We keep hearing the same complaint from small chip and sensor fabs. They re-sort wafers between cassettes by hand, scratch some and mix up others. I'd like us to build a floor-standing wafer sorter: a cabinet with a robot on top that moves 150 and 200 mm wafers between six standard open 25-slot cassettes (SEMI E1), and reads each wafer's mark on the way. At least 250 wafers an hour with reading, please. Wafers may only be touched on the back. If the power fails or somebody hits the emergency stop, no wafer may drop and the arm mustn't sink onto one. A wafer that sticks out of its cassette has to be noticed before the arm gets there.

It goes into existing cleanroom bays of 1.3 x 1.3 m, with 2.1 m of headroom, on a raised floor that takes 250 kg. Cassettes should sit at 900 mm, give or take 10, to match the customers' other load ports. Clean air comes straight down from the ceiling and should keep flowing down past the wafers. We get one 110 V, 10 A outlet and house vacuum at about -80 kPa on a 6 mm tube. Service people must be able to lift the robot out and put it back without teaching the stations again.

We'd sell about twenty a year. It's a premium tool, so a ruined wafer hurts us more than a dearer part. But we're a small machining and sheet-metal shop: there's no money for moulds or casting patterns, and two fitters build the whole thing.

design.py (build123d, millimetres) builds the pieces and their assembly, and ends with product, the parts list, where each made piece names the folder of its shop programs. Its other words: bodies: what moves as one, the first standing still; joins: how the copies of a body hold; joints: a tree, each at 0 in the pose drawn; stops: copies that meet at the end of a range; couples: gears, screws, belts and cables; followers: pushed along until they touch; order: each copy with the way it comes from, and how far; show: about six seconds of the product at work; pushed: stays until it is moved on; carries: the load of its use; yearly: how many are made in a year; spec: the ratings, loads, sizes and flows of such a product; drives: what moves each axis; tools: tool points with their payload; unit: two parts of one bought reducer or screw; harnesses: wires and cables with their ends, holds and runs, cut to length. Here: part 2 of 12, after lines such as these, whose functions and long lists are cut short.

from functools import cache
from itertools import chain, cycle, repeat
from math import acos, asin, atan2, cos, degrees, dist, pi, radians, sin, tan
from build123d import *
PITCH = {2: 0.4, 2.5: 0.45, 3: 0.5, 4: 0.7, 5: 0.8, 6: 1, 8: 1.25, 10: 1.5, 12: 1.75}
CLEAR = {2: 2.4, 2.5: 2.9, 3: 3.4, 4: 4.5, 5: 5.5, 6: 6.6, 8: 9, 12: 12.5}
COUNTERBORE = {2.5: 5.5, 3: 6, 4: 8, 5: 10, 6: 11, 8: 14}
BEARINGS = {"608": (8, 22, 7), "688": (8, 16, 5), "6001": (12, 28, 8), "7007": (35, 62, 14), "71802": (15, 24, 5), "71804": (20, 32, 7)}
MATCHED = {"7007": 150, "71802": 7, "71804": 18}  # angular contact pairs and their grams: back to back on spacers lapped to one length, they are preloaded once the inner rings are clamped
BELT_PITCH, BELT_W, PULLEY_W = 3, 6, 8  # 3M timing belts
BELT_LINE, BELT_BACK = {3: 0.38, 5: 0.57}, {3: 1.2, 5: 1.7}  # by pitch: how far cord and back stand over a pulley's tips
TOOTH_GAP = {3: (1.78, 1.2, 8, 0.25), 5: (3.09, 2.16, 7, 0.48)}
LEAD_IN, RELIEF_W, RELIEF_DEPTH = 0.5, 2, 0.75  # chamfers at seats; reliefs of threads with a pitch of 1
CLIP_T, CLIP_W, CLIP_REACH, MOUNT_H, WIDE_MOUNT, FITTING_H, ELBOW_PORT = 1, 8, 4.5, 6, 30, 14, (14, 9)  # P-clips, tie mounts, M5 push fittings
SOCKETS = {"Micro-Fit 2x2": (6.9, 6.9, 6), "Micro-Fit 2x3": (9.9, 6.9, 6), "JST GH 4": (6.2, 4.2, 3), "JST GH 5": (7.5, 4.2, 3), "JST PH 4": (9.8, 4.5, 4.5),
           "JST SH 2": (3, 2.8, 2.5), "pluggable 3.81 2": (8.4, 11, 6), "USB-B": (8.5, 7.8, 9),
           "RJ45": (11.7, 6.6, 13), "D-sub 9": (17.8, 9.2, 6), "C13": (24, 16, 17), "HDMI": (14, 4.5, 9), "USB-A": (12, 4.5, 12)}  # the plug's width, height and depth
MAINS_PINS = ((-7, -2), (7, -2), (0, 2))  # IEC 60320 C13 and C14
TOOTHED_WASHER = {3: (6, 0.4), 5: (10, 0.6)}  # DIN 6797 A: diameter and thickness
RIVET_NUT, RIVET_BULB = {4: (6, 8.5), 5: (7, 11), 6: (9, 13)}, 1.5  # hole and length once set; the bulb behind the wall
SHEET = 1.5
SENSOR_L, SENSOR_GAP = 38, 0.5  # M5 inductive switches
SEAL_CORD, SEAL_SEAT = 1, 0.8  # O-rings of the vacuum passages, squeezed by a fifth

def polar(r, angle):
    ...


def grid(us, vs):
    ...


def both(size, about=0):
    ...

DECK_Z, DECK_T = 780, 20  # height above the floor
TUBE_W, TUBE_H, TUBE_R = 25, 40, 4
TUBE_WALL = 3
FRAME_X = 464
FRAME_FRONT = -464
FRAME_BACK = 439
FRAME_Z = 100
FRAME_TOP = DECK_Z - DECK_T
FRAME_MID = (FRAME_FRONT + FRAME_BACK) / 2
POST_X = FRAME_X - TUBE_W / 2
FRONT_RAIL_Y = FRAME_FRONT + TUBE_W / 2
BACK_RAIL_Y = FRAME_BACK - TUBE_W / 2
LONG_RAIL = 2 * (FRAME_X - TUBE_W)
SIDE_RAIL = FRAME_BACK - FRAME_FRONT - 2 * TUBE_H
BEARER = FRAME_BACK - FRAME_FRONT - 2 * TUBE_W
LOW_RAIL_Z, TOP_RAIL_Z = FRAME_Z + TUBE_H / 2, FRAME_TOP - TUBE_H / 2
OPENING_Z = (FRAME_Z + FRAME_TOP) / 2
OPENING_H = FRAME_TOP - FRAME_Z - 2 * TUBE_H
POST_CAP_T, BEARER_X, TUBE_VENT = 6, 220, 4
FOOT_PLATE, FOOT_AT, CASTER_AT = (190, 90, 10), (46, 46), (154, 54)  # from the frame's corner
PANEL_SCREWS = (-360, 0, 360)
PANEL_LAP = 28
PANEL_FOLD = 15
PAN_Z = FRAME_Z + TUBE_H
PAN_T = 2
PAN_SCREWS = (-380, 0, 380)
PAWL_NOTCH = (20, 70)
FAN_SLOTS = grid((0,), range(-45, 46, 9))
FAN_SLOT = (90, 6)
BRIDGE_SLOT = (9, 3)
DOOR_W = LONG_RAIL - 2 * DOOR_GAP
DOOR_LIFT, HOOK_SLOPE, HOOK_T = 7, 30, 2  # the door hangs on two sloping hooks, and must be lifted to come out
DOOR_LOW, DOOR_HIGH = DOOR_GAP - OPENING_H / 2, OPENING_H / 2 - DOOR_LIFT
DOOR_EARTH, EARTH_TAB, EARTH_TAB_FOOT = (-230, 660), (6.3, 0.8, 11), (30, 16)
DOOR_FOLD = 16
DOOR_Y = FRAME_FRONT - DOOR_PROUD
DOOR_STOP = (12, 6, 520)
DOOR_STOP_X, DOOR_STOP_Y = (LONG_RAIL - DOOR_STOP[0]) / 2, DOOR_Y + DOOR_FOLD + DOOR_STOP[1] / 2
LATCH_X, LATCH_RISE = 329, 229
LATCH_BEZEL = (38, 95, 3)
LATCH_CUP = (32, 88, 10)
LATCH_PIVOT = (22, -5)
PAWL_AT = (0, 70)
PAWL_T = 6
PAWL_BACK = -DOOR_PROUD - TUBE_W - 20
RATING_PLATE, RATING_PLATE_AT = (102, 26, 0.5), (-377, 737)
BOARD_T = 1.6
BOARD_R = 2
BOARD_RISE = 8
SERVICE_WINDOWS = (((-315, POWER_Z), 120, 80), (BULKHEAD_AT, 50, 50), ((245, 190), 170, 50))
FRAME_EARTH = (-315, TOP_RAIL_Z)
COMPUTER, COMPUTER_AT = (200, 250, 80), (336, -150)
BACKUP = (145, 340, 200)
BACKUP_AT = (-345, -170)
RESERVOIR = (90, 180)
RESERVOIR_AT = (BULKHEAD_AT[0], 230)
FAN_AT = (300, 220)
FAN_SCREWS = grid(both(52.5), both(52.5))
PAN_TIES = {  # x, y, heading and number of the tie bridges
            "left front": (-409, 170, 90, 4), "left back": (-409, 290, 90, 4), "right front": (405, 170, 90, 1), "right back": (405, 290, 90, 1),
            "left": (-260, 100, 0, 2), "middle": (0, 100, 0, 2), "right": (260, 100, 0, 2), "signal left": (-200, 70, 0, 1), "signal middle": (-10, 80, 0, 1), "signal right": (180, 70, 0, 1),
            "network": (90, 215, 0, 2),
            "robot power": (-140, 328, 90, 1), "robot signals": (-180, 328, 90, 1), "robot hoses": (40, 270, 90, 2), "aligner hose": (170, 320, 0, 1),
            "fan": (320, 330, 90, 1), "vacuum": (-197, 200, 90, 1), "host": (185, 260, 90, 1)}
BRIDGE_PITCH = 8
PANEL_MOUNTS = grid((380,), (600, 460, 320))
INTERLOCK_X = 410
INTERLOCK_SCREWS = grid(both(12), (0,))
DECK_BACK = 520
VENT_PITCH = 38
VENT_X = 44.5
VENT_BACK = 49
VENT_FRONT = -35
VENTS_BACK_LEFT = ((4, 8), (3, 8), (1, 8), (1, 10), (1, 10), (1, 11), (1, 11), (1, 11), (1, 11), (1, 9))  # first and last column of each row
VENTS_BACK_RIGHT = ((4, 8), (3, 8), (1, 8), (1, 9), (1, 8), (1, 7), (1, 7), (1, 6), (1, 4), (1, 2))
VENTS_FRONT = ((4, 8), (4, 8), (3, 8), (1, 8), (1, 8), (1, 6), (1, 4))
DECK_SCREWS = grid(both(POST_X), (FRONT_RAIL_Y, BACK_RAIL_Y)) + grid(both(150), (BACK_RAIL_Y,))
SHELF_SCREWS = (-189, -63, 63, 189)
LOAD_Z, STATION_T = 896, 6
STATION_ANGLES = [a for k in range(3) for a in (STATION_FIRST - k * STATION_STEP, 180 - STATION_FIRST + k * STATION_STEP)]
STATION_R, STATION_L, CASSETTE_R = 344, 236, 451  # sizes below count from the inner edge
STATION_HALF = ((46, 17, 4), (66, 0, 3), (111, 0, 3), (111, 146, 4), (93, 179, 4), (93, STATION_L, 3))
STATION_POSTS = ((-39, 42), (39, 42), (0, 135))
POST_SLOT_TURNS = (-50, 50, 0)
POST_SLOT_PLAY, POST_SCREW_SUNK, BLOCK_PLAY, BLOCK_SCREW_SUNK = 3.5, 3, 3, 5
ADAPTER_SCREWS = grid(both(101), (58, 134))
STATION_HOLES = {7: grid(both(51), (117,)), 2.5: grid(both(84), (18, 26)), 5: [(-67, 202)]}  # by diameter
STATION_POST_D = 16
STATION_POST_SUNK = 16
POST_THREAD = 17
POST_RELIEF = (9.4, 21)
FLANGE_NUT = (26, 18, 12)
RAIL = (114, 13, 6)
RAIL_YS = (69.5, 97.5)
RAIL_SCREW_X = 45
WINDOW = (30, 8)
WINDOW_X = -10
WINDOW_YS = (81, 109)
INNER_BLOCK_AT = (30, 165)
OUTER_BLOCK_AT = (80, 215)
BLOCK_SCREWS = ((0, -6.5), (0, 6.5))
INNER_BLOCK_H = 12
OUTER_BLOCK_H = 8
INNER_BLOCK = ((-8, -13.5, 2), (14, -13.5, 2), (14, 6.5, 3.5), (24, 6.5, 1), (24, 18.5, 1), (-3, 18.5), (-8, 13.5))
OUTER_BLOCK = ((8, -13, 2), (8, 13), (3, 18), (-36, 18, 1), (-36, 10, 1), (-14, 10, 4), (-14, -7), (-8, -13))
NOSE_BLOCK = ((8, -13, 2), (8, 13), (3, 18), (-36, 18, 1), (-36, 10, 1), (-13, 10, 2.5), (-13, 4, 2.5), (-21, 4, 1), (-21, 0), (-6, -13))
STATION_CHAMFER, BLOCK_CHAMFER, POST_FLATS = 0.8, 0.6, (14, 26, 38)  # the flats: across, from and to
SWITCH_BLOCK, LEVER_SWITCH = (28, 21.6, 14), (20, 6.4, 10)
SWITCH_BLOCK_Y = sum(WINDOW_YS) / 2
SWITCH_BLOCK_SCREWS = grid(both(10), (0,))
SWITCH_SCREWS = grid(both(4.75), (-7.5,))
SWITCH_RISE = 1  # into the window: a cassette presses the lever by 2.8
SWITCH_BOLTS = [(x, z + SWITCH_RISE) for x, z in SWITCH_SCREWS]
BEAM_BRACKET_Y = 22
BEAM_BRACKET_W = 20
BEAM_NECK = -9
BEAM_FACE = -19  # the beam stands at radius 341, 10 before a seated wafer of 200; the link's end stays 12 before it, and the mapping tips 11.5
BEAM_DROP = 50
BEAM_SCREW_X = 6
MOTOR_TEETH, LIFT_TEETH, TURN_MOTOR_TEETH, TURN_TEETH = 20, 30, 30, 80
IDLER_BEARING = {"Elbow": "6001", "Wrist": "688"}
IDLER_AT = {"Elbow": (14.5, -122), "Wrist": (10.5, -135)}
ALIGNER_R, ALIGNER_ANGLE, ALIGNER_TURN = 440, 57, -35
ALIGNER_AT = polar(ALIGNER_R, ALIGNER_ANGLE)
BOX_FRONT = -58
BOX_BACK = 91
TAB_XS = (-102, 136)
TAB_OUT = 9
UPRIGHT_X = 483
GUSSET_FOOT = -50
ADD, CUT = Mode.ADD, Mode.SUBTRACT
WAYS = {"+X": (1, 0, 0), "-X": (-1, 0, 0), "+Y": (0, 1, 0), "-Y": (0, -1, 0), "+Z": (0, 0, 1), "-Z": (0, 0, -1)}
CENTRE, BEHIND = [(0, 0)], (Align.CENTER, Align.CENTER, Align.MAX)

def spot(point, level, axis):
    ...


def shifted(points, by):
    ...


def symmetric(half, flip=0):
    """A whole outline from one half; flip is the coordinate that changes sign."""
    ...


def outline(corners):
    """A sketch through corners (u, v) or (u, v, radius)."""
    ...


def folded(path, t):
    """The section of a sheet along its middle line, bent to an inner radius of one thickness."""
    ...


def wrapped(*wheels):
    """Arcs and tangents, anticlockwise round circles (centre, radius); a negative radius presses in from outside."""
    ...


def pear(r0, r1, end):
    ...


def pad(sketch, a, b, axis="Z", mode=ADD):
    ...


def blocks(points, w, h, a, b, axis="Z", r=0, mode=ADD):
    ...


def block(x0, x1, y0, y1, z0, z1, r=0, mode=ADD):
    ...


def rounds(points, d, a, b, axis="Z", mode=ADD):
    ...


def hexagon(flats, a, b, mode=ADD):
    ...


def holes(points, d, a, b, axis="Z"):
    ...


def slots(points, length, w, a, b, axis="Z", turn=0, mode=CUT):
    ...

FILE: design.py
@cache
def hole_form(*profile):
    with BuildPart() as form:
        turned([(0, 0), *((d / 2, depth) for d, depth in profile), (0, profile[-1][1])])
    return form.part


def formed_holes(points, face, back, axis, *profile):
    """Holes from face toward back, by their corners (diameter, depth)."""
    form = hole_form(*profile)
    with Locations(*on(points, face, ("+" if back > face else "-") + axis)):
        add(form, mode=CUT)


def tapped(points, m, mouth, end, axis="Z"):
    """Blind threads from mouth to end, drilled two pitches deeper."""
    depth, core = abs(end - mouth), m - PITCH[m]
    formed_holes(points, mouth, end, axis, (m, 0), (m, depth), (core, depth), (core, depth + 2 * PITCH[m]))


def counterbored(points, m, face, seat, back, axis="Z"):
    depth = abs(seat - face)
    formed_holes(points, face, back, axis, (COUNTERBORE[m], 0), (COUNTERBORE[m], depth), (CLEAR[m], depth), (CLEAR[m], abs(back - face)))


def on(points, level, way="+Z"):
    """Places at points of a face, with their z along way."""
    turn = Plane((0, 0, 0), x_dir=WAYS["+Y" if way[1] == "X" else "+X"], z_dir=WAYS[way]).location
    return [Pos(*spot(p, level, way[1])) * turn for p in points]


def aimed(points, level, way="+Z"):
    """Places at (u, v, heading) of a face."""
    return [on([at], level, way)[0] * Rot(0, 0, turn) for *at, turn in points]


def countersunk(points, m, face, back, axis="Z"):
    """Seats for ISO 10642 heads."""
    formed_holes(points, face, back, axis, (2.24 * m, 0), (CLEAR[m], 1.12 * m - CLEAR[m] / 2), (CLEAR[m], abs(back - face)))


def turned(profile, mode=ADD):
    """Revolves corners (radius, z) about z."""
    revolve(Plane.XZ * outline(profile), Axis.Z, mode=mode)


def stepped(start, *steps, mode=ADD):
    """A shaft or bore along z from start; each step is (diameter, where it ends)."""
    levels = [start, *(z for _, z in steps)]
    turned([(0, start), *((d / 2, z) for (d, b), a in zip(steps, levels) for z in (a, b)), (0, levels[-1])], mode)


def rim(piece, end=-1, axis=Axis.Z):
    """The outer edges of the last or first face along an axis."""
    return piece.faces().filter_by(axis).group_by(axis)[end].sort_by(SortBy.AREA)[-1].outer_wire().edges()


def tip_r(teeth, pitch=BELT_PITCH):
    return teeth * pitch / pi / 2 - BELT_LINE[pitch]


@cache
def tooth_ring(teeth, pitch):
    """All that lies outside a pulley's teeth."""
    width, depth, flank, nose = TOOTH_GAP[pitch]
    root, tip = width / 2, tip_r(teeth, pitch)
    gap = pear(root, root + depth * sin(radians(flank)), (depth, 0))
    with BuildSketch() as wheel:
        Circle(tip)
        with PolarLocations(tip - depth + root, teeth, 180 / teeth):
            add(gap, mode=CUT)
        fillet([v for edge in wheel.edges().filter_by(GeomType.LINE) for v in edge.vertices() if Vector(v).length > tip - 0.001], nose)
    with BuildSketch() as ring:
        Circle(tip + 0.2)
        add(wheel.sketch, mode=CUT)
    return ring.sketch


def tooth_gaps(teeth, a, b, pitch=BELT_PITCH):
    pad(tooth_ring(teeth, pitch), a, b, mode=CUT)


def lead_ins(piece, *circles, size=LEAD_IN):
    """Chamfers the round edges (diameter, z)."""
    chamfer([edge for edge in piece.edges().filter_by(GeomType.CIRCLE) if any(dist((2 * edge.radius, edge.arc_center.Z), circle) < 0.002 for circle in circles)], size)


def thread_steps(m, shoulder):
    """Steps of a shaft whose fine thread ends in a relief at the shoulder of what its nut clamps."""
    return (m, shoulder - RELIEF_W / 2), (m - 2 * RELIEF_DEPTH, shoulder + RELIEF_W / 2)


def socket_room(kind, mouth, female=False):
    """In a bought unit: the mouth's x runs along the pins, and its z toward the plug."""
    w, h, depth = SOCKETS[kind]
    with Locations(mouth):
        Box(w + 0.4, h + 0.4, depth + 0.2, align=BEHIND, mode=CUT)
        if female:
            Box(w - 1.4, h - 1.4, depth + 0.2, align=BEHIND)
        if kind == "USB-B":
            Box(5.6, 3.2, depth + 0.2, align=BEHIND)
        if kind == "C13":
            with Locations(*((*at, -2 * (not female)) for at in MAINS_PINS)):
                Box(2, 4, depth, align=BEHIND, mode=CUT if female else ADD)


def socket(kind, mouth, length):
    w, h, _ = SOCKETS[kind]
    with Locations(mouth):
        Box(w + 2.4, h + 2.4, length, align=BEHIND)
    socket_room(kind, mouth)


def facing(at, along, way):
    return Plane(at, x_dir=WAYS[along], z_dir=WAYS[way]).location


def plan(places, axis="Z"):
    """Where places lie on the sketch plane across an axis."""
    return [tuple(c for name, c in zip("XYZ", place.position) if name != axis) for place in places]


# ================================================================ the list of pieces
PIECES, PLACES, LOTS, BEARING_SIZES, BODIES = {}, {}, {}, {}, {"frame": []}
ALUMINIUM, EXTRUDED, ALU_SHEET = "aluminium 6061-T6", "aluminium 6063-T6", "aluminium 5052-H32"
STEEL, STEEL_SHEET, GALVANISED, STAINLESS, STAINLESS_SHEET = "mild steel S235", "steel DC01", "galvanised steel DX51D", "stainless steel 303", "stainless steel 304"
SATIN, BRIGHT, BLACK, WHITE, STEELY, ZINC = "#dfe1de matt anodised", "aluminium", "#1b1a1d matt anodised", "white paint", "stainless steel", "zinc steel"
BLASTED, DARK, GREY, PEEK = "#b4b3a9 matt anodised", "black plastic", "light grey plastic", "#c9b8a3 plastic"


def every(name):
    return LOTS[name]


def listed(name, entry, places, body, piece=None):
    """Names a lot of copies. A stock part that serves in many places is one piece, with a lot for each of them."""
    piece, places = piece or name, places if isinstance(places, list) else [places]
    before = PLACES.get(piece, [])
    PIECES[piece], PLACES[piece], LOTS[name] = entry, before + places, [f"{piece}-{len(before) + k + 1}" for k in range(len(places))]
    BODIES.setdefault(body, []).extend(LOTS[name])


def made(name, material, finish, places, body="frame", **more):
    listed(name, {"folder": name.lower().replace(" ", "_"), "material": material, "finish": finish, **more}, places, body)


def bought(name, what, finish, grams, places, body="frame", piece=None, **more):
    listed(name, {"bought": what, "finish": finish, "grams": grams, **more}, places, body, piece)


def standard(name, what, places, body="frame", piece=None):
    listed(name, {"bought": what, "finish": STEELY}, places, body, piece)


def bearings(name, size, places, inner, outer):
    BEARING_SIZES[name] = size
    for ring, body, share in ((" inner", inner, 0.25), (" outer", outer, 0.75)):
        if size in MATCHED:
            bought(name + ring, f"sealed angular contact ball bearing {size}, matched back to back, light preload", STEELY, share * MATCHED[size], places, body, material="bearing steel 100Cr6")
        else:
            standard(name + ring, "BEARING " + size, places, body)


def within(frames, places):
    """Each of places in each of frames."""
    return [frame * place for frame in (frames if isinstance(frames, list) else [frames]) for place in (places if isinstance(places, list) else [places])]


def threads(points, m, a, b, axis="Z", male=False, pitch=None):
    ends = [[spot(p, level, axis) for level in (a, b)] for p in points]
    return [{"male": male, "d": m, "pitch": pitch or PITCH[m], "from": start, "to": end} for start, end in ends]


def stud(m, a, b, pitch=None):
    return threads(CENTRE, m, a, b, male=True, pitch=pitch)


# ================================================================ standard parts
CAP_HEAD = {2: (3.8, 1.5), 2.5: (4.5, 2), 3: (5.5, 2.5), 4: (7, 3), 5: (8.5, 4), 6: (10, 5), 8: (13, 6)}
BUTTON_HEAD = {2.5: 4.7, 3: 5.7, 4: 7.6, 5: 9.5, 6: 10.5, 8: 14}
THIN_NUT = {5: (8, 2.7), 8: (13, 4), 12: (18, 6)}
FULL_NUT = {3: (5.5, 2.4), 6: (10, 5.2)}


@cache
def make_fastener(what):
    kind, size = what.split()
    m, length = (*map(float, size[1:].split("x")), 0)[:2]
    with BuildPart() as piece:
        if kind in ("ISO4032", "ISO4035"):
            flats, height = (FULL_NUT if kind == "ISO4032" else THIN_NUT)[m]
            hexagon(flats, 0, height)
            holes(CENTRE, m, 0, m)
        elif kind == "ISO7040":  # with a nylon ring in its collar
            hexagon(THIN_NUT[m][0], 0, 0.85 * m)
            rounds(CENTRE, 1.5 * m, 0, 1.15 * m)
            holes(CENTRE, m, 0, 2 * m)
        elif kind == "ISO4017":
            hexagon(THIN_NUT[m][0], 0, 0.7 * m)
            rounds(CENTRE, m, -length, 0)
        elif kind == "ISO4762":
            stepped(-length, (m, 0), (CAP_HEAD[m][0], m))
            hexagon(CAP_HEAD[m][1], 0.45 * m, m, CUT)
        elif kind == "ISO7380":
            r = BUTTON_HEAD[m] / 2
            turned([(0, -length), (m / 2, -length), (m / 2, 0), (r, 0), (r, 0.1 * m), (0.8 * r, 0.36 * m, 0.6 * m), (0.42 * r, 0.55 * m), (0, 0.55 * m)])
            hexagon(0.6 * m, 0.2 * m, m, CUT)
        elif kind == "ISO10642":
            turned([(0, -length), (m / 2, -length), (m / 2, -0.62 * m), (1.12 * m, 0), (0, 0)])
            hexagon(0.62 * m, -0.4 * m, 0, CUT)
        else:
            rounds(CENTRE, m, -length, 0)
            hexagon(m / 2, -m / 2, 0, CUT)
    return piece.part


@cache
def make_bearing_ring(size, ring):
    bore, outside, width = BEARINGS[size]
    race, shield = (bore + 0.32 * (outside - bore)) / 2, (outside - 0.25 * (outside - bore)) / 2
    track = [(race, 0.3 * width), (race - 0.12 * width, 0.35 * width), (race - 0.12 * width, 0.65 * width), (race, 0.7 * width)]
    with BuildPart() as piece:
        if ring == "inner":
            turned([(bore / 2, 0), (race, 0), *track, (race, width), (bore / 2, width)])
        else:
            turned([(shield, 0.3), (shield, 0), (outside / 2, 0), (outside / 2, width), (shield, width), (shield, width - 0.3),
                    *shifted([(race, width - 0.3), *reversed(track), (race, 0.3)], (0.05, 0))])
    return piece.part


def sleeve(bore, outside, height):
    with BuildPart() as piece:
        rounds(CENTRE, outside, 0, height)
        holes(CENTRE, bore, 0, height)
    return piece.part


def timing_belt(teeth, far_teeth, end, width=BELT_W, face=PULLEY_W, pitch=BELT_PITCH, idlers=()):
    """The belt's back, on the tips of both pulleys."""
    with BuildPart() as piece:
        for back, mode in ((BELT_BACK[pitch], ADD), (0, CUT)):
            rollers = [(IDLER_AT[joint], back - BELT_BACK[pitch] - BEARINGS[IDLER_BEARING[joint]][1] / 2) for joint in idlers]
            pad(wrapped(((0, 0), tip_r(teeth, pitch) + back), (end, tip_r(far_teeth, pitch) + back), *rollers), *both(width / 2, face / 2), mode=mode)
    return piece.part


def motor_pulley(bore, face, teeth=MOTOR_TEETH):
    """A flanged stock pulley: teeth from z = 0 to face, the hub above."""
    flange, hub = round(2 * tip_r(teeth)) + 2, bore + 8
    with BuildPart() as piece:
        stepped(-0.5, (flange, 0), (2 * tip_r(teeth), face), (flange, face + 0.5), (hub, face + 7))
        holes(CENTRE, bore, -1, face + 7)
        holes([(0, face + 4)], 3, 0, hub / 2, "X")
        tooth_gaps(teeth, 0, face)
    return piece.part


def list_motor_pulley(name, bore, face, place, body, kind="", grams=8, teeth=MOTOR_TEETH):
    bought(name + " pulley", f"timing pulley {teeth}-3M, bore {bore}{kind}", BRIGHT, grams, place, body, threads=threads([(0, face + 4)], 3, bore // 2 + 4, bore / 2, "X"))
    standard(name + " set screw", "ISO4026 M3x4", within(place, on([(0, face + 4)], bore / 2 + 3.5, "+X")), body, "Motor set screw")


def motor_shaft(d, length):
    """An output shaft with a flat, from 15 inside the motor's face downward."""
    with BuildPart() as piece:
        stepped(-length, (d, 5), (d + 4, 10), (d, 15))
        block(d / 2 - 0.5, d, -d, d, -length, -2, mode=CUT)
    return piece.part


def shaft_room(d):
    stepped(-5, (d + 0.1, 4.95), (d + 4.1, 10.05), (d + 0.1, 15.1), mode=CUT)


def barrel_sensor(m, length):
    """z = 0 is the sensing face."""
    with BuildPart() as piece:
        stepped(0, (m, length - 3), (m - 1.5, length))
    return piece.part


def make_limit_switch():
    return barrel_sensor(5, SENSOR_L)


def make_switch_nut():
    with BuildPart() as piece:
        hexagon(7, 0, 2.5)
        holes(CENTRE, 5, 0, 2.5)
    return piece.part


def list_limit_switches(name, faces, nuts, body="frame"):
    bought(name + " limit switch", "inductive proximity switch M5 x 0.5, range 1 on all metals, 24 V 0.2 W", STEELY, 4, faces, body, threads=stud(5, 0, SENSOR_L - 3, 0.5))
    bought(name + " switch nut", "sensor lock nut M5 x 0.5", STEELY, 0.4, nuts, body, threads=threads(CENTRE, 5, 0, 2.5, pitch=0.5))


def make_dowel(d, length):
    with BuildPart() as piece:
        rounds(CENTRE, d, 0, length)
        lead_ins(piece, (d, 0), (d, length), size=0.3)
    return piece.part


def make_o_ring(bore):
    """Its seat reaches from z = 0 to SEAL_SEAT."""
    with BuildPart() as piece, Locations((0, 0, SEAL_SEAT / 2)):
        Torus((bore + SEAL_CORD) / 2, SEAL_CORD / 2)
    return piece.part


def list_o_rings(name, bore, places, body):
    bought(name, f"O-ring {bore} x {SEAL_CORD}, FKM", "black rubber", 0.03, places, body, material="rubber FKM")


def grease_nipple(seat):
    with Locations(seat):
        add(hole_form((6, 0), (6, 2.5), (2.6, 2.5), (2.6, 4), (4, 5), (2.6, 6.5)))


def clip_eye(d):
    return d / 2 + CLIP_REACH, d / 2 + CLIP_T


@cache
def make_cable_clip(d):
    """A P-clip about its screw; the bundle runs along x."""
    with BuildPart() as piece:
        rounds([clip_eye(d)], d + 2 * CLIP_T, *both(CLIP_W / 2), "X")
        block(*both(CLIP_W / 2), -4, clip_eye(d)[0], 0, 2 * CLIP_T)
        holes([clip_eye(d)], d, *both(CLIP_W / 2), "X")
        holes(CENTRE, 3.2, 0, 2 * CLIP_T)
    return piece.part


def clip_at(d, at, along, face):
    """The place of a clip whose bundle passes the point at, over a face that looks the way given."""
    return facing(at, along, face) * Pos(0, *(-c for c in clip_eye(d)))


CLIP_BORES, CLIP_SCREWS = {}, {5: "Short clip screw", 6: "Clip screw", 8: "Long clip screw"}


def list_clips(name, d, places, body="frame", screw=6, piece=None):
    CLIP_BORES[name] = d
    bought(name, f"nylon P-clip {d}", "white plastic", 0.5, places, body, piece, material="PA6")
    standard(name + " screw", f"ISO7380 M3x{screw}", within(places, Pos(0, 0, 2 * CLIP_T)), body, CLIP_SCREWS[screw])


def make_tie_mount(width=10):
    """A saddle about its screw; the bundle runs along x, and the tie passes under its two bridges."""
    with BuildPart() as piece:
        blocks(CENTRE, 15, width, 0, MOUNT_H, r=2)
        blocks(CENTRE, 5, width, 3.7, MOUNT_H - 1, mode=CUT)
        stepped(0, (3.2, 2), (6.2, MOUNT_H), mode=CUT)
    return piece.part


def make_toothed_washer(m):
    """Pressed flat; its teeth cut through the coat under an earth joint."""
    d, t = TOOTHED_WASHER[m]
    with BuildPart() as piece:
        with BuildSketch():
            Circle(d / 2)
            Circle(m / 2 + 0.1, mode=CUT)
            with PolarLocations(d / 2, 8):
                Rectangle(d / 4, d / 8, mode=CUT)
        extrude(amount=t)
    return piece.part


def list_toothed_washers(name, m, places, body="frame"):
    bought(name, f"toothed lock washer DIN 6797 A for M{m}", STEELY, {3: 0.05, 5: 0.2}[m], places, body, piece=f"Toothed washer M{m}")


def make_rivet_nut(m, wall):
    """As set, below z = 0. Its small head, which sinks into the hole's edge, is left off"""
    d, length = RIVET_NUT[m]
    back = -wall - RIVET_BULB
    with BuildPart() as piece:
        stepped(-length, (d, back), (d + 2 * RIVET_BULB, -wall), (d, 0))
        stepped(-length, (m, back), (CLEAR[m], 0), mode=CUT)
    return piece.part


STAKES = []


def list_rivet_nuts(name, m, wall, seats):
    """Each seat is a copy, with the places of the nuts that are set in it."""
    bought(name, f"knurled rivet nut M{m} with small head, grip {wall}", ZINC, m / 2, [place for _, places in seats for place in places], piece=f"Rivet nut M{m}",
           threads=threads(CENTRE, m, -wall - RIVET_BULB, -RIVET_NUT[m][1]), set=True)
    STAKES.extend(zip(every(name), (copy for copy, places in seats for _ in places)))


def list_tie_mounts(name, places, screw=6, width=10):
    bought(name, f"cable tie mount for M3, {width} wide", DARK, width / 20, places, material="PA6")
    standard(name + " screw", f"ISO7380 M3x{screw}", within(places, Pos(0, 0, 2)), piece=CLIP_SCREWS[screw])


def make_push_fitting():
    with BuildPart() as piece:
        stepped(-4, (5, 0), (8, FITTING_H))
        stepped(-4, (2, 4), (3, FITTING_H), mode=CUT)
    return piece.part


def list_push_fittings(name, places):
    bought(name, "push fitting M5 for 3 mm tube", STEELY, 3, places, piece="Base fitting", threads=stud(5, 0, -4))


def make_elbow_fitting():
    """Its body swivels on the screw; the hose leaves along x."""
    reach, z = ELBOW_PORT
    with BuildPart() as piece:
        stepped(-4, (5, 0), (9, FITTING_H))
        rounds([(0, z)], 8, 0, reach, "X")
        holes(CENTRE, 2, -4, z + 1.5)
        holes([(0, z)], 1.8, 0, reach, "X")
        holes([(0, z)], 3, 5, reach, "X")
    return piece.part


def board_holes(size):
    return grid(both(size[0] / 2 - 5), both(size[1] / 2 - 5))


def bare_board(size, pegs=()):
    with BuildPart() as piece:
        blocks(CENTRE, *size, 0, BOARD_T, r=BOARD_R)
        holes(board_holes(size), 3.2, 0, BOARD_T)
        if pegs:
            holes(pegs, 3, 0, BOARD_T)
    return piece.part


def make_board_spacer(rise=BOARD_RISE):
    with BuildPart() as piece:
        hexagon(5.5, 0, rise)
        rounds(CENTRE, 3, -5, 0)
        holes(CENTRE, 3, 2, rise)
    return piece.part


def list_board(name, size, face):
    made(name, "FR4", "green plastic", face * Pos(0, 0, BOARD_RISE))
    bought(name + " spacer", "hexagon spacer M3 x 8, male and female", "brass", 1.5, within(face, on(board_holes(size), 0)),
           piece="Board spacer", threads=stud(3, 0, -5) + threads(CENTRE, 3, BOARD_RISE, 2))
    standard(name + " screw", "ISO4762 M3x6", within(face, on(board_holes(size), BOARD_RISE + BOARD_T)), piece="Board screw")


# ================================================================ cabinet
def frame_tube(length, top=(), top_m=6, outside=(), inside=(), earth=()):
    """Tube along x, drilled for rivet nuts at the places given in its top, its -y wall and its +y wall."""
    with BuildPart() as piece:
        blocks(CENTRE, TUBE_W, TUBE_H, *both(length / 2), "X", TUBE_R)
        blocks(CENTRE, TUBE_W - 2 * TUBE_WALL, TUBE_H - 2 * TUBE_WALL, *both(length / 2), "X", TUBE_R - TUBE_WALL, CUT)
        for xs, m, end, axis in ((top, top_m, TUBE_H, "Z"), (outside, 5, -TUBE_W, "Y"), (inside, 5, TUBE_W, "Y")):
            if xs:
                holes(grid(xs, (0,)), RIVET_NUT[m][0], 0, end, axis)
        if earth:
            holes(grid(earth, (0,)), 5, 0, TUBE_W, "Y")  # tapped, so that the earth screw bites into the tube itself
        holes([(round(length / 4), 0)], TUBE_VENT, 0, -TUBE_H)  # vent for welding
    return piece.part


def make_frame_post():
    return frame_tube(FRAME_TOP - POST_CAP_T - FRAME_Z)


def make_front_top_rail():
    return frame_tube(LONG_RAIL, top=SHELF_SCREWS, inside=[INTERLOCK_X + x for x, _ in INTERLOCK_SCREWS])


def make_front_low_rail():
    return frame_tube(LONG_RAIL)


def make_back_top_rail():
    return frame_tube(LONG_RAIL, top=[x for x, _ in DECK_SCREWS[-2:]], outside=PANEL_SCREWS, inside=PANEL_SCREWS, earth=[-FRAME_EARTH[0]])


def make_back_low_rail():
    return frame_tube(LONG_RAIL, outside=PANEL_SCREWS, inside=PANEL_SCREWS)


def make_side_rail():
    return frame_tube(SIDE_RAIL, outside=PANEL_SCREWS)


def make_bearer():
    return frame_tube(BEARER, top=PAN_SCREWS, top_m=5)


def make_post_cap():
    with BuildPart() as piece:
        blocks(CENTRE, TUBE_W, TUBE_H, 0, POST_CAP_T, r=TUBE_R)
        holes([(0, (TUBE_W - TUBE_H) / 2)], 6, 0, POST_CAP_T)
    return piece.part


def make_foot_plate():
    length, width, t = FOOT_PLATE
    with BuildPart() as piece:
        block(0, length, 0, width, *both(t / 2), r=TUBE_R)
        holes([FOOT_AT, CASTER_AT], 12, *both(t / 2))
    return piece.part


def on_slope(y):
    return y, -y * tan(radians(HOOK_SLOPE))


def make_door_stop():
    """Its top falls toward the inside, and carries a hook of the door."""
    w, t, h = DOOR_STOP
    with BuildPart() as piece:
        pad(outline([(-t / 2, -h / 2), (t / 2, -h / 2), *shifted([on_slope(t / 2), on_slope(-t / 2)], (0, h / 2))]), *both(w / 2), "X")
    return piece.part


def make_door_hook():
    """About the middle of the stop's top: the door's weight draws it in against the stops."""
    face = DOOR_Y + SHEET - DOOR_STOP_Y
    with BuildPart() as piece:
        pad(outline([(face, -16), (face + 8, -16, 2), (*on_slope(face + 8), 1.5), (*on_slope(6), 1), (6, 4, 2), (face + 8, 18, 2), (face, 18)]), *both(HOOK_T / 2), "X")
    return piece.part


FOOT_TOP = FRAME_Z - FOOT_PLATE[2]
WHEEL_AT = (-20, -56)


def make_levelling_foot():
    with BuildPart() as piece:
        turned([(0, 0), (30, 0), (30, 6), (11, 18), (6, 18), (6, FRAME_Z + 25), (0, FRAME_Z + 25)])
        hexagon(17, 18, 28)
    return piece.part


def make_caster_fork():
    with BuildPart() as piece:
        pad(outline([(20, -12), (-24, -12), (-32, -66, 6), (-12, -66, 6)]), -16, 16, "Y")
        block(-40, 30, -13, 13, -70, -16, mode=CUT)
        stepped(-12, (46, 0), (12, 15))
        rounds([WHEEL_AT], 8, -18, 18, "Y")
    return piece.part


def make_caster_wheel():
    with BuildPart() as piece:
        rounds([WHEEL_AT], 60, -12.9, 12.9, "Y")
        fillet(piece.edges().filter_by(GeomType.CIRCLE), 4)
        holes([WHEEL_AT], 8.1, -13, 13, "Y")
    return piece.part


def foot_screws(size):
    """In the flanges at both ends of a unit that stands on the floor pan."""
    return grid(both(size[0] / 2 - 15), both(size[1] / 2 + 9))


PAN_UNIT_SCREWS = [p for size, at in ((COMPUTER, COMPUTER_AT), (BACKUP, BACKUP_AT), (RESERVOIR, RESERVOIR_AT)) for p in shifted(foot_screws(size), at)]
PAN_NUTS = PAN_UNIT_SCREWS + shifted(FAN_SCREWS, FAN_AT)
PAN_BOLTS = shifted(grid(both(BEARER_X), PAN_SCREWS), (0, FRAME_MID))


def make_floor_pan():
    near, far = both(SIDE_RAIL / 2 - 2, FRAME_MID)
    with BuildPart() as piece:
        block(*both(FRAME_X - 3), near, far, 0, PAN_T, r=6)
        blocks(grid(both(LATCH_X), (near,)), *PAWL_NOTCH, 0, PAN_T, r=3, mode=CUT)  # the latches' pawls swing here
        holes(PAN_BOLTS, CLEAR[5], 0, PAN_T)
        holes(PAN_NUTS, RIVET_NUT[4][0], 0, PAN_T)
        for x, y, turn, count in PAN_TIES.values():
            slots(shifted([polar((k - count / 2) * BRIDGE_PITCH, turn + 90) for k in range(count + 1)], (x, y)), *BRIDGE_SLOT, 0, PAN_T, turn=turn)
        slots(shifted(FAN_SLOTS, FAN_AT), *FAN_SLOT, 0, PAN_T)  # the only vent, so that the fan draws its air through the deck
    return piece.part


PANEL_BOLTS = grid(PANEL_SCREWS, both(TOP_RAIL_Z - OPENING_Z))


def panel_blank(width):
    """A sheet from z = 0 outward that laps both rails; its upright edges fold into the frame's opening."""
    edge, mid = (width - SHEET) / 2, SHEET / 2
    pad(folded([(-edge, -PANEL_FOLD), (-edge, mid), (edge, mid), (edge, -PANEL_FOLD)], SHEET), *both(OPENING_H / 2 - 6), "Y")
    blocks(CENTRE, width - 6 * SHEET, OPENING_H + 2 * PANEL_LAP, 0, SHEET, r=3)
    holes(PANEL_BOLTS, CLEAR[5], 0, SHEET)


def make_side_panel():
    with BuildPart() as piece:
        panel_blank(SIDE_RAIL - 2)
    return piece.part


def make_back_panel():
    with BuildPart() as piece:
        panel_blank(LONG_RAIL - 2)
        for (x, z), w, h in SERVICE_WINDOWS:
            blocks([(x, OPENING_Z - z)], w, h, 0, SHEET, r=6, mode=CUT)
        holes([(x, OPENING_Z - z) for x, z in PANEL_MOUNTS], 3, 0, SHEET)
    return piece.part


def make_door():
    with BuildPart() as piece:
        wide, high, mid = both(DOOR_W / 2), (DOOR_LOW, DOOR_HIGH), SHEET / 2
        for (a, b), (start, stop), axis in ((wide, high, "Y"), (high, wide, "X")):
            pad(folded([(a + mid, -DOOR_FOLD), (a + mid, -mid), (b - mid, -mid), (b - mid, -DOOR_FOLD)], SHEET), start + 2.5 * SHEET, stop - 2.5 * SHEET, axis)
        blocks(grid(both(LATCH_X), both(LATCH_RISE)), LATCH_CUP[0] + 0.2, LATCH_CUP[1] + 0.2, -SHEET, 0, r=2, mode=CUT)
    return piece.part


def make_earth_tab():
    """Spot-welded by its foot, and masked; the lead pulls off it when the door is taken away."""
    w, t, h = EARTH_TAB
    with BuildPart() as piece:
        pad(folded([(-h, t / 2), (0, t / 2), (0, h)], t), *both(w / 2), "X")
        blocks([(0, -h)], *EARTH_TAB_FOOT, 0, t, r=2)  # takes two spots
    return piece.part


def make_rating_plate():
    with BuildPart() as piece:
        blocks(CENTRE, *RATING_PLATE[:2], 0, RATING_PLATE[2], r=3)
    return piece.part


def make_latch_housing():
    w, length, depth = LATCH_CUP
    with BuildPart() as piece:
        blocks(CENTRE, *LATCH_BEZEL[:2], 0, LATCH_BEZEL[2], r=6)
        blocks(CENTRE, w, length, -depth, 0, r=2)
        pad(outline(symmetric([(w / 2, -7), (w / 2 + 0.7, -SHEET)])), -10, 10, "Y")  # barbs behind the sheet
        block(-11, 11, -22, LATCH_PIVOT[0] + 8, -depth, 3, mode=CUT)
        block(-11, 11, -42, -24, 2, 3, r=3, mode=CUT)  # release button
        rounds([(0, -33)], 13, 2, 3)
        holes([LATCH_PIVOT], 4.1, -14, 14, "X")
    return piece.part


def make_latch_lever():
    y, z = LATCH_PIVOT
    tip, back, face = PAWL_AT[1] + 6, PAWL_BACK, PAWL_BACK + PAWL_T
    with BuildPart() as piece:
        pad(outline([(-21, 3), (-21, 0), (y - 4, 0), (y - 4, z - 4), (y + 4, z - 4), (y + 7.9, z), (y + 7.9, 3, 7.8)]), -10.9, 10.9, "X")
        pad(outline([(y - 3, z), (y - 3, back, 6), (tip, back), (tip, face), (y + 3, face, 3), (y + 3, z)]), -6, 6, "X")
        holes([PAWL_AT], 5, back, face)
        rounds([LATCH_PIVOT], 4, -13.9, 13.9, "X")
    return piece.part


CORNERS = [Pos(x, y, FRAME_Z - FOOT_PLATE[2] / 2) * Rot(180 * (y > 0), 180 * (x > 0), 0) for x, y in grid(both(FRAME_X), (FRAME_FRONT, FRAME_BACK))]
FEET, CASTERS = ([tuple((corner * Pos(*at)).position)[:2] for corner in CORNERS] for at in (FOOT_AT, CASTER_AT))
POSTS = [Pos(x, y) * Rot(0, 0, 180 * (y > 0)) for x, y in grid(both(POST_X), both((SIDE_RAIL + TUBE_H) / 2, FRAME_MID))]
SIDES = [*on([(FRAME_MID, OPENING_Z)], -FRAME_X, "-X"), *on([(FRAME_MID, OPENING_Z)], FRAME_X, "+X")]
BACK, DOOR = on([(0, OPENING_Z)], FRAME_BACK, "+Y"), on([(0, OPENING_Z)], DOOR_Y, "-Y")

DOOR_WAY = [0, *(round(c, 5) for c in polar(1, 180 - HOOK_SLOPE))]
LATCHES = within(DOOR, [Pos(x, y) * Rot(0, 0, 180 * (y < 0)) for x, y in grid(both(LATCH_X), both(LATCH_RISE))])

made("Frame post", STEEL, WHITE, within(POSTS, Pos(0, 0, OPENING_Z - POST_CAP_T / 2) * Rot(90, 0, 90)))
made("Front top rail", STEEL, WHITE, Pos(0, FRONT_RAIL_Y, TOP_RAIL_Z))
made("Front low rail", STEEL, WHITE, Pos(0, FRONT_RAIL_Y, LOW_RAIL_Z))
made("Back top rail", STEEL, WHITE, Pos(0, BACK_RAIL_Y, TOP_RAIL_Z) * Rot(0, 0, 180))
made("Back low rail", STEEL, WHITE, Pos(0, BACK_RAIL_Y, LOW_RAIL_Z) * Rot(0, 0, 180))
made("Side rail", STEEL, WHITE, [Pos(s * POST_X, FRAME_MID, z) * Rot(0, 0, s * 90) for s, z in grid((-1, 1), (LOW_RAIL_Z, TOP_RAIL_Z))])
made("Bearer", STEEL, WHITE, [Pos(x, FRAME_MID, LOW_RAIL_Z) * Rot(0, 0, 90) for x in both(BEARER_X)])
made("Post cap", STEEL, WHITE, within(POSTS, Pos(0, 0, FRAME_TOP - POST_CAP_T)))
made("Foot plate", STEEL, WHITE, CORNERS, threads=threads([FOOT_AT, CASTER_AT], 12, *both(FOOT_PLATE[2] / 2)))
made("Door stop", STEEL, WHITE, [Pos(x, DOOR_STOP_Y, OPENING_Z) for x in both(DOOR_STOP_X)])
list_rivet_nuts("Rail rivet nut", 5, TUBE_WALL, [
    *((rail, within(place, on(grid(PANEL_SCREWS, (0,)), -TUBE_W / 2, "-Y"))) for name in ("Side rail", "Back top rail", "Back low rail") for rail, place in zip(every(name), PLACES[name])),
    *((name + "-1", within(PLACES[name], on(grid(PANEL_SCREWS, (0,)), TUBE_W / 2, "+Y"))) for name in ("Back top rail", "Back low rail")),
    *((bearer, within(place, on(grid(PAN_SCREWS, (0,)), TUBE_H / 2))) for bearer, place in zip(every("Bearer"), PLACES["Bearer"])),
    ("Front top rail-1", on(shifted(INTERLOCK_SCREWS, (INTERLOCK_X, TOP_RAIL_Z)), FRAME_FRONT + TUBE_W, "+Y"))])
list_rivet_nuts("Deck rivet nut", 6, TUBE_WALL, [("Front top rail-1", on(grid(SHELF_SCREWS, (FRONT_RAIL_Y,)), FRAME_TOP)), ("Back top rail-1", on(DECK_SCREWS[-2:], FRAME_TOP))])
made("Rating plate", ALU_SHEET, BRIGHT, on([RATING_PLATE_AT], FRAME_FRONT, "-Y"))
bought("Levelling foot", "levelling foot M12 x 100, pad 60", ZINC, 220, on(FEET, 0), threads=stud(12, FRAME_Z + 25, 28))
standard("Foot nut", "ISO4035 M12", on(FEET, FOOT_TOP, "-Z"))
bought("Caster fork", "swivel castor 60, stem M12, 80 kg", ZINC, 210, on(CASTERS, FOOT_TOP), threads=stud(12, 15, 0))
bought("Caster wheel", "swivel castor 60, stem M12, 80 kg", GREY, 80, on(CASTERS, FOOT_TOP))
made("Floor pan", GALVANISED, ZINC, Pos(0, 0, PAN_Z))
list_rivet_nuts("Pan rivet nut", 4, PAN_T, [("Floor pan-1", on(PAN_NUTS, PAN_Z + PAN_T))])
standard("Pan screw", "ISO7380 M5x12", on(PAN_BOLTS, PAN_Z + PAN_T), piece="Panel screw")
made("Side panel", STEEL_SHEET, WHITE, SIDES)
made("Back panel", STEEL_SHEET, WHITE, BACK)
list_toothed_washers("Panel earth washer", 5, within(SIDES + BACK, on(PANEL_BOLTS[:1], SHEET)))
standard("Panel screw", "ISO7380 M5x12", within(SIDES + BACK, on(PANEL_BOLTS[:1], SHEET + TOOTHED_WASHER[5][1]) + on(PANEL_BOLTS[1:], SHEET)))
list_tie_mounts("Panel tie mount", within(on(PANEL_MOUNTS, FRAME_BACK + SHEET, "+Y"), Rot(0, 0, 90)), width=WIDE_MOUNT)
made("Door", STEEL_SHEET, WHITE, DOOR, "door")
made("Door hook", STEEL_SHEET, WHITE, [Pos(x, DOOR_STOP_Y, OPENING_Z + DOOR_STOP[2] / 2) for x in both(DOOR_STOP_X - HOOK_T)], "door")
bought("Door earth tab", "weld-on earth tab 6.3", STEELY, 0.8, on([DOOR_EARTH], DOOR_Y + SHEET, "+Y"), "door", material=STAINLESS_SHEET)
bought("Latch housing", "flush lever latch 95 x 38, over-centre", DARK, 45, LATCHES, "door")
bought("Latch lever", "flush lever latch 95 x 38, over-centre", DARK, 45, LATCHES, "latches", threads=threads([PAWL_AT], 5, PAWL_BACK, PAWL_BACK + PAWL_T))
standard("Latch grip screw", "ISO4762 M5x20", within(LATCHES, on([PAWL_AT], PAWL_BACK, "-Z")), "latches")
LATCH_PARTS = BODIES.pop("latches")
BODIES.update({f"latch {k + 1}": LATCH_PARTS[k::len(LATCHES)] for k in range(len(LATCHES))})


# ================================================================ stations
STATIONS = [Rot(0, 0, angle - 90) * Pos(0, STATION_R, LOAD_Z - STATION_T) for angle in STATION_ANGLES]
BLOCK_PLACES = {(kind, side): (side * x, y) for kind, (x, y) in (("inner", INNER_BLOCK_AT), ("outer", OUTER_BLOCK_AT)) for side in (-1, 1)}
BLOCK_BOLTS = [p for at in BLOCK_PLACES.values() for p in shifted(BLOCK_SCREWS, at)]
RAIL_BOLTS = grid(both(RAIL_SCREW_X), RAIL_YS)
POST_H = LOAD_Z - STATION_T - DECK_Z


def make_station_plate():
    t = STATION_T
    with BuildPart() as piece:
        pad(outline(symmetric(STATION_HALF)), 0, t)
        chamfer(rim(piece), STATION_CHAMFER)
        for post, turn in zip(STATION_POSTS, POST_SLOT_TURNS):  # slots square the station to the robot
            slots([post], COUNTERBORE[6] + POST_SLOT_PLAY, COUNTERBORE[6], t - POST_SCREW_SUNK, t, turn=turn)
            slots([post], CLEAR[5] + POST_SLOT_PLAY, CLEAR[5], 0, t, turn=turn)
        blocks(grid((WINDOW_X,), WINDOW_YS), *WINDOW, 0, t, r=2, mode=CUT)
        countersunk(ADAPTER_SCREWS, 5, t, 0)
        for d, points in STATION_HOLES.items():
            holes(points, d, 0, t)
        countersunk([(0, BEAM_BRACKET_Y)], 3, t, 0)
        holes(RAIL_BOLTS, CLEAR[3], 0, t)
        holes(BLOCK_BOLTS, 4, 0, t)
        holes(shifted(SWITCH_BLOCK_SCREWS, (WINDOW_X, SWITCH_BLOCK_Y)), 3, 0, t)
    return piece.part


def make_cassette_rail():
    """The H-bar of an open cassette (SEMI E1) lies against its outer side."""
    with BuildPart() as piece:
        blocks(CENTRE, *RAIL[:2], 0, RAIL[2])
        chamfer(rim(piece), STATION_CHAMFER)
        holes(grid(both(RAIL_SCREW_X), (0,)), 3, 0, RAIL[2])
    return piece.part


def guide_block(corners, height, left=False):
    with BuildPart() as piece:
        pad(outline(corners), 0, height)
        chamfer(rim(piece), BLOCK_CHAMFER)
        slots(BLOCK_SCREWS, COUNTERBORE[4] + 0.5 + BLOCK_PLAY, COUNTERBORE[4] + 0.5, height - BLOCK_SCREW_SUNK, height)
        slots(BLOCK_SCREWS, CLEAR[4] + BLOCK_PLAY, CLEAR[4], 0, height)
        if left:
            mirror(about=Plane.YZ, mode=Mode.REPLACE)
    return piece.part


def make_right_inner_block():
    return guide_block(INNER_BLOCK, INNER_BLOCK_H)


def make_left_inner_block():
    return guide_block(INNER_BLOCK, INNER_BLOCK_H, left=True)


def make_corner_block():
    return guide_block(OUTER_BLOCK, OUTER_BLOCK_H, left=True)


def make_nose_block():
    return guide_block(NOSE_BLOCK, OUTER_BLOCK_H)


def make_station_post():
    with BuildPart() as piece:
        stepped(-STATION_POST_SUNK, (12, POST_THREAD), POST_RELIEF, (STATION_POST_D, POST_H))
        chamfer(rim(piece, 0), 1.2)
        blocks(grid(both(POST_FLATS[0] / 2 + 2), (0,)), 4, STATION_POST_D, *POST_FLATS[1:], mode=CUT)
        tapped(CENTRE, 5, POST_H, POST_H - 12)
    return piece.part


def make_flange_nut():
    d, flats, height = FLANGE_NUT
    with BuildPart() as piece:
        turned([(0, 0), (d / 2, 0), (d / 2, 1.8), (flats / 2 - 1, 4), (0, 4)])
        hexagon(flats, 1, height)
        holes(CENTRE, 12, 0, height)
    return piece.part


def make_station_screw():
    with BuildPart() as piece:
        turned([(0, -12), (2.5, -12), (2.5, 0), (4.75, 0), (4.75, 3, 1.5), (0, 3)])
        block(-5, 5, -0.6, 0.6, 1.7, 3, mode=CUT)
    return piece.part


def make_switch_block():
    length, width, height = SWITCH_BLOCK
    with BuildPart() as piece:
        blocks(CENTRE, length, width, -height, 0)
        counterbored(SWITCH_BLOCK_SCREWS, 3, -height, 3 - height, 0)
        for side in (-1, 1):
            tapped(SWITCH_BOLTS, 2, side * width / 2, side * (width / 2 - 7), "Y")
    return piece.part


def make_cassette_switch():
    with BuildPart() as piece:
        blocks(CENTRE, *LEVER_SWITCH[:2], -LEVER_SWITCH[2], 0)
        blocks(grid((-8, 0, 8), (0,)), 0.6, 3, -LEVER_SWITCH[2] - 3.5, -LEVER_SWITCH[2])
        holes(SWITCH_SCREWS, CLEAR[2], -4, 4, "Y")
    return piece.part


def make_cassette_switch_lever():
    with BuildPart() as piece:
        pad(outline([(-10, 0), (-9, 0), (-9, 3.6), (7, 5.6), (10, 7.2), (13, 5.6), (13, 6.3), (10, 8.1, 2), (7, 6.2), (-13, 3.7), (-13, 3.1), (-10, 3.4)]), -2.2, 2.2, "Y")
    return piece.part


def make_beam_bracket():
    face, neck, drop = BEAM_FACE, BEAM_NECK, BEAM_DROP
    with BuildPart() as piece:
        pad(outline([(6, 0), (neck, 0, 2), (neck, 10 - drop, 4.5), (face, 10 - drop, 2), (face, -7 - drop), (neck + 6, -7 - drop, 4), (neck + 6, -8, 4.5), (6, -8)]), *both(BEAM_BRACKET_W / 2), "X")
        holes(CENTRE, 3, -10, 0)
        tapped(grid(both(BEAM_SCREW_X), (-drop,)), 3, face, face + 10, "Y")
    return piece.part


def make_beam_sensor():
    """Looks up past the cassette's mouth, for wafers that stand out."""
    with BuildPart() as piece:
        block(-13, 27, -6, 6, -10, 11, r=1.5)
        block(-10, 10, -4.5, 4.5, 10, 11, mode=CUT)
        block(16, 25, -4, 4, 10, 11, mode=CUT)
        holes(grid(both(BEAM_SCREW_X), (0,)), 3.2, -6, 6, "Y")
    return piece.part


def make_beam_window():
    with BuildPart() as piece:
        block(-10, 10, -4.5, 4.5, 10, 11.3)
    return piece.part


def make_beam_key():
    with BuildPart() as piece:
        block(16, 25, -4, 4, 10, 11.6)
    return piece.part


SWITCH_BLOCKS = within(STATIONS, Pos(WINDOW_X, SWITCH_BLOCK_Y))
SWITCHES = within(STATIONS, on(grid((WINDOW_X,), WINDOW_YS), SWITCH_RISE))
BEAM_BRACKETS = within(STATIONS, Pos(0, BEAM_BRACKET_Y))
BEAMS = [at * Pos(0, BEAM_FACE - 6, -BEAM_DROP) * Rot(0, 0, 180 * (at.position.X < 0)) for at in BEAM_BRACKETS]
SWITCH_SIDE = SWITCH_BLOCK[1] / 2 + LEVER_SWITCH[1]

made("Station plate", ALUMINIUM, SATIN, STATIONS)
made("Station post", STAINLESS, STEELY, within(STATIONS, on(STATION_POSTS, -POST_H)), threads=stud(12, POST_THREAD, -STATION_POST_SUNK))
bought("Flange nut", "hexagon flange nut M12, DIN 6923, A2", STEELY, 20, PLACES["Station post"], threads=threads(CENTRE, 12, 0, FLANGE_NUT[2]))
bought("Station screw", "slotted pan head screw M5 x 12, A2", STEELY, 3, within(STATIONS, on(STATION_POSTS, STATION_T - POST_SCREW_SUNK)), threads=stud(5, 0, -12))
made("Cassette rail", ALUMINIUM, SATIN, within(STATIONS, on(grid((0,), RAIL_YS), STATION_T)))
standard("Cassette rail screw", "ISO4762 M3x12", within(STATIONS, on(RAIL_BOLTS, 0, "-Z")))
for block_name, key in (("Left inner block", ("inner", -1)), ("Right inner block", ("inner", 1)), ("Corner block", ("outer", -1)), ("Nose block", ("outer", 1))):
    made(block_name, ALUMINIUM, SATIN, within(STATIONS, Pos(*BLOCK_PLACES[key], STATION_T)))
standard("Inner block screw", "ISO4762 M4x14", within(STATIONS, on(BLOCK_BOLTS[:4], STATION_T + INNER_BLOCK_H - BLOCK_SCREW_SUNK)))
standard("Outer block screw", "ISO4762 M4x10", within(STATIONS, on(BLOCK_BOLTS[4:], STATION_T + OUTER_BLOCK_H - BLOCK_SCREW_SUNK)))
made("Switch block", ALUMINIUM, SATIN, SWITCH_BLOCKS)
standard("Switch block screw", "ISO4762 M3x16", within(SWITCH_BLOCKS, on(SWITCH_BLOCK_SCREWS, 3 - SWITCH_BLOCK[2], "-Z")))
bought("Cassette switch", "subminiature lever switch 24 V 0.1 A", DARK, 2, SWITCHES)
bought("Cassette switch lever", "subminiature lever switch 24 V 0.1 A", STEELY, 0.4, SWITCHES)
standard("Cassette switch screw", "ISO4762 M2x12", within(SWITCH_BLOCKS, on(SWITCH_BOLTS, -SWITCH_SIDE, "-Y") + on(SWITCH_BOLTS, SWITCH_SIDE, "+Y")))
made("Beam bracket", ALUMINIUM, BRIGHT, BEAM_BRACKETS)
standard("Beam bracket screw", "ISO10642 M3x12", within(BEAM_BRACKETS, Pos(0, 0, STATION_T)))
for beam_name, beam_finish, beam_grams in (("Beam sensor", "dark grey plastic", 22), ("Beam window", "#8c2a3c plastic", 0.3), ("Beam key", "#7fa3d6 plastic", 0.2)):
    bought(beam_name, "reflective laser sensor 24 V 0.5 W, class 1, range 250", beam_finish, beam_grams, BEAMS)
standard("Beam sensor screw", "ISO7380 M3x20", within(BEAM_BRACKETS, on(grid(both(BEAM_SCREW_X), (-BEAM_DROP,)), BEAM_FACE - 12, "-Y")))


# ================================================================ deck and what lies on it
ALIGNER = Pos(*ALIGNER_AT, DECK_Z) * Rot(0, 0, ALIGNER_TURN)
TABS = [Pos(x, y) * Rot(0, 0, 180 * (y > 0)) for x, y in grid(TAB_XS, (BOX_FRONT - TAB_OUT, BOX_BACK + TAB_OUT))]
SHELF_BOLTS = grid(SHELF_SCREWS, (FRONT_RAIL_Y,))
GUSSET_BOLTS = grid(both(UPRIGHT_X), (DECK_BACK + GUSSET_FOOT,))


def deck_vents():
    fields = ((VENTS_BACK_LEFT, -1, VENT_BACK, 1), (VENTS_BACK_RIGHT, 1, VENT_BACK, 1), (VENTS_FRONT, -1, VENT_FRONT, -1), (VENTS_FRONT, 1, VENT_FRONT, -1))
    return [(side * (VENT_X + column * VENT_PITCH), y + way * row * VENT_PITCH)
            for rows, side, y, way in fields for row, (first, last) in enumerate(rows) for column in range(first - 1, last)]
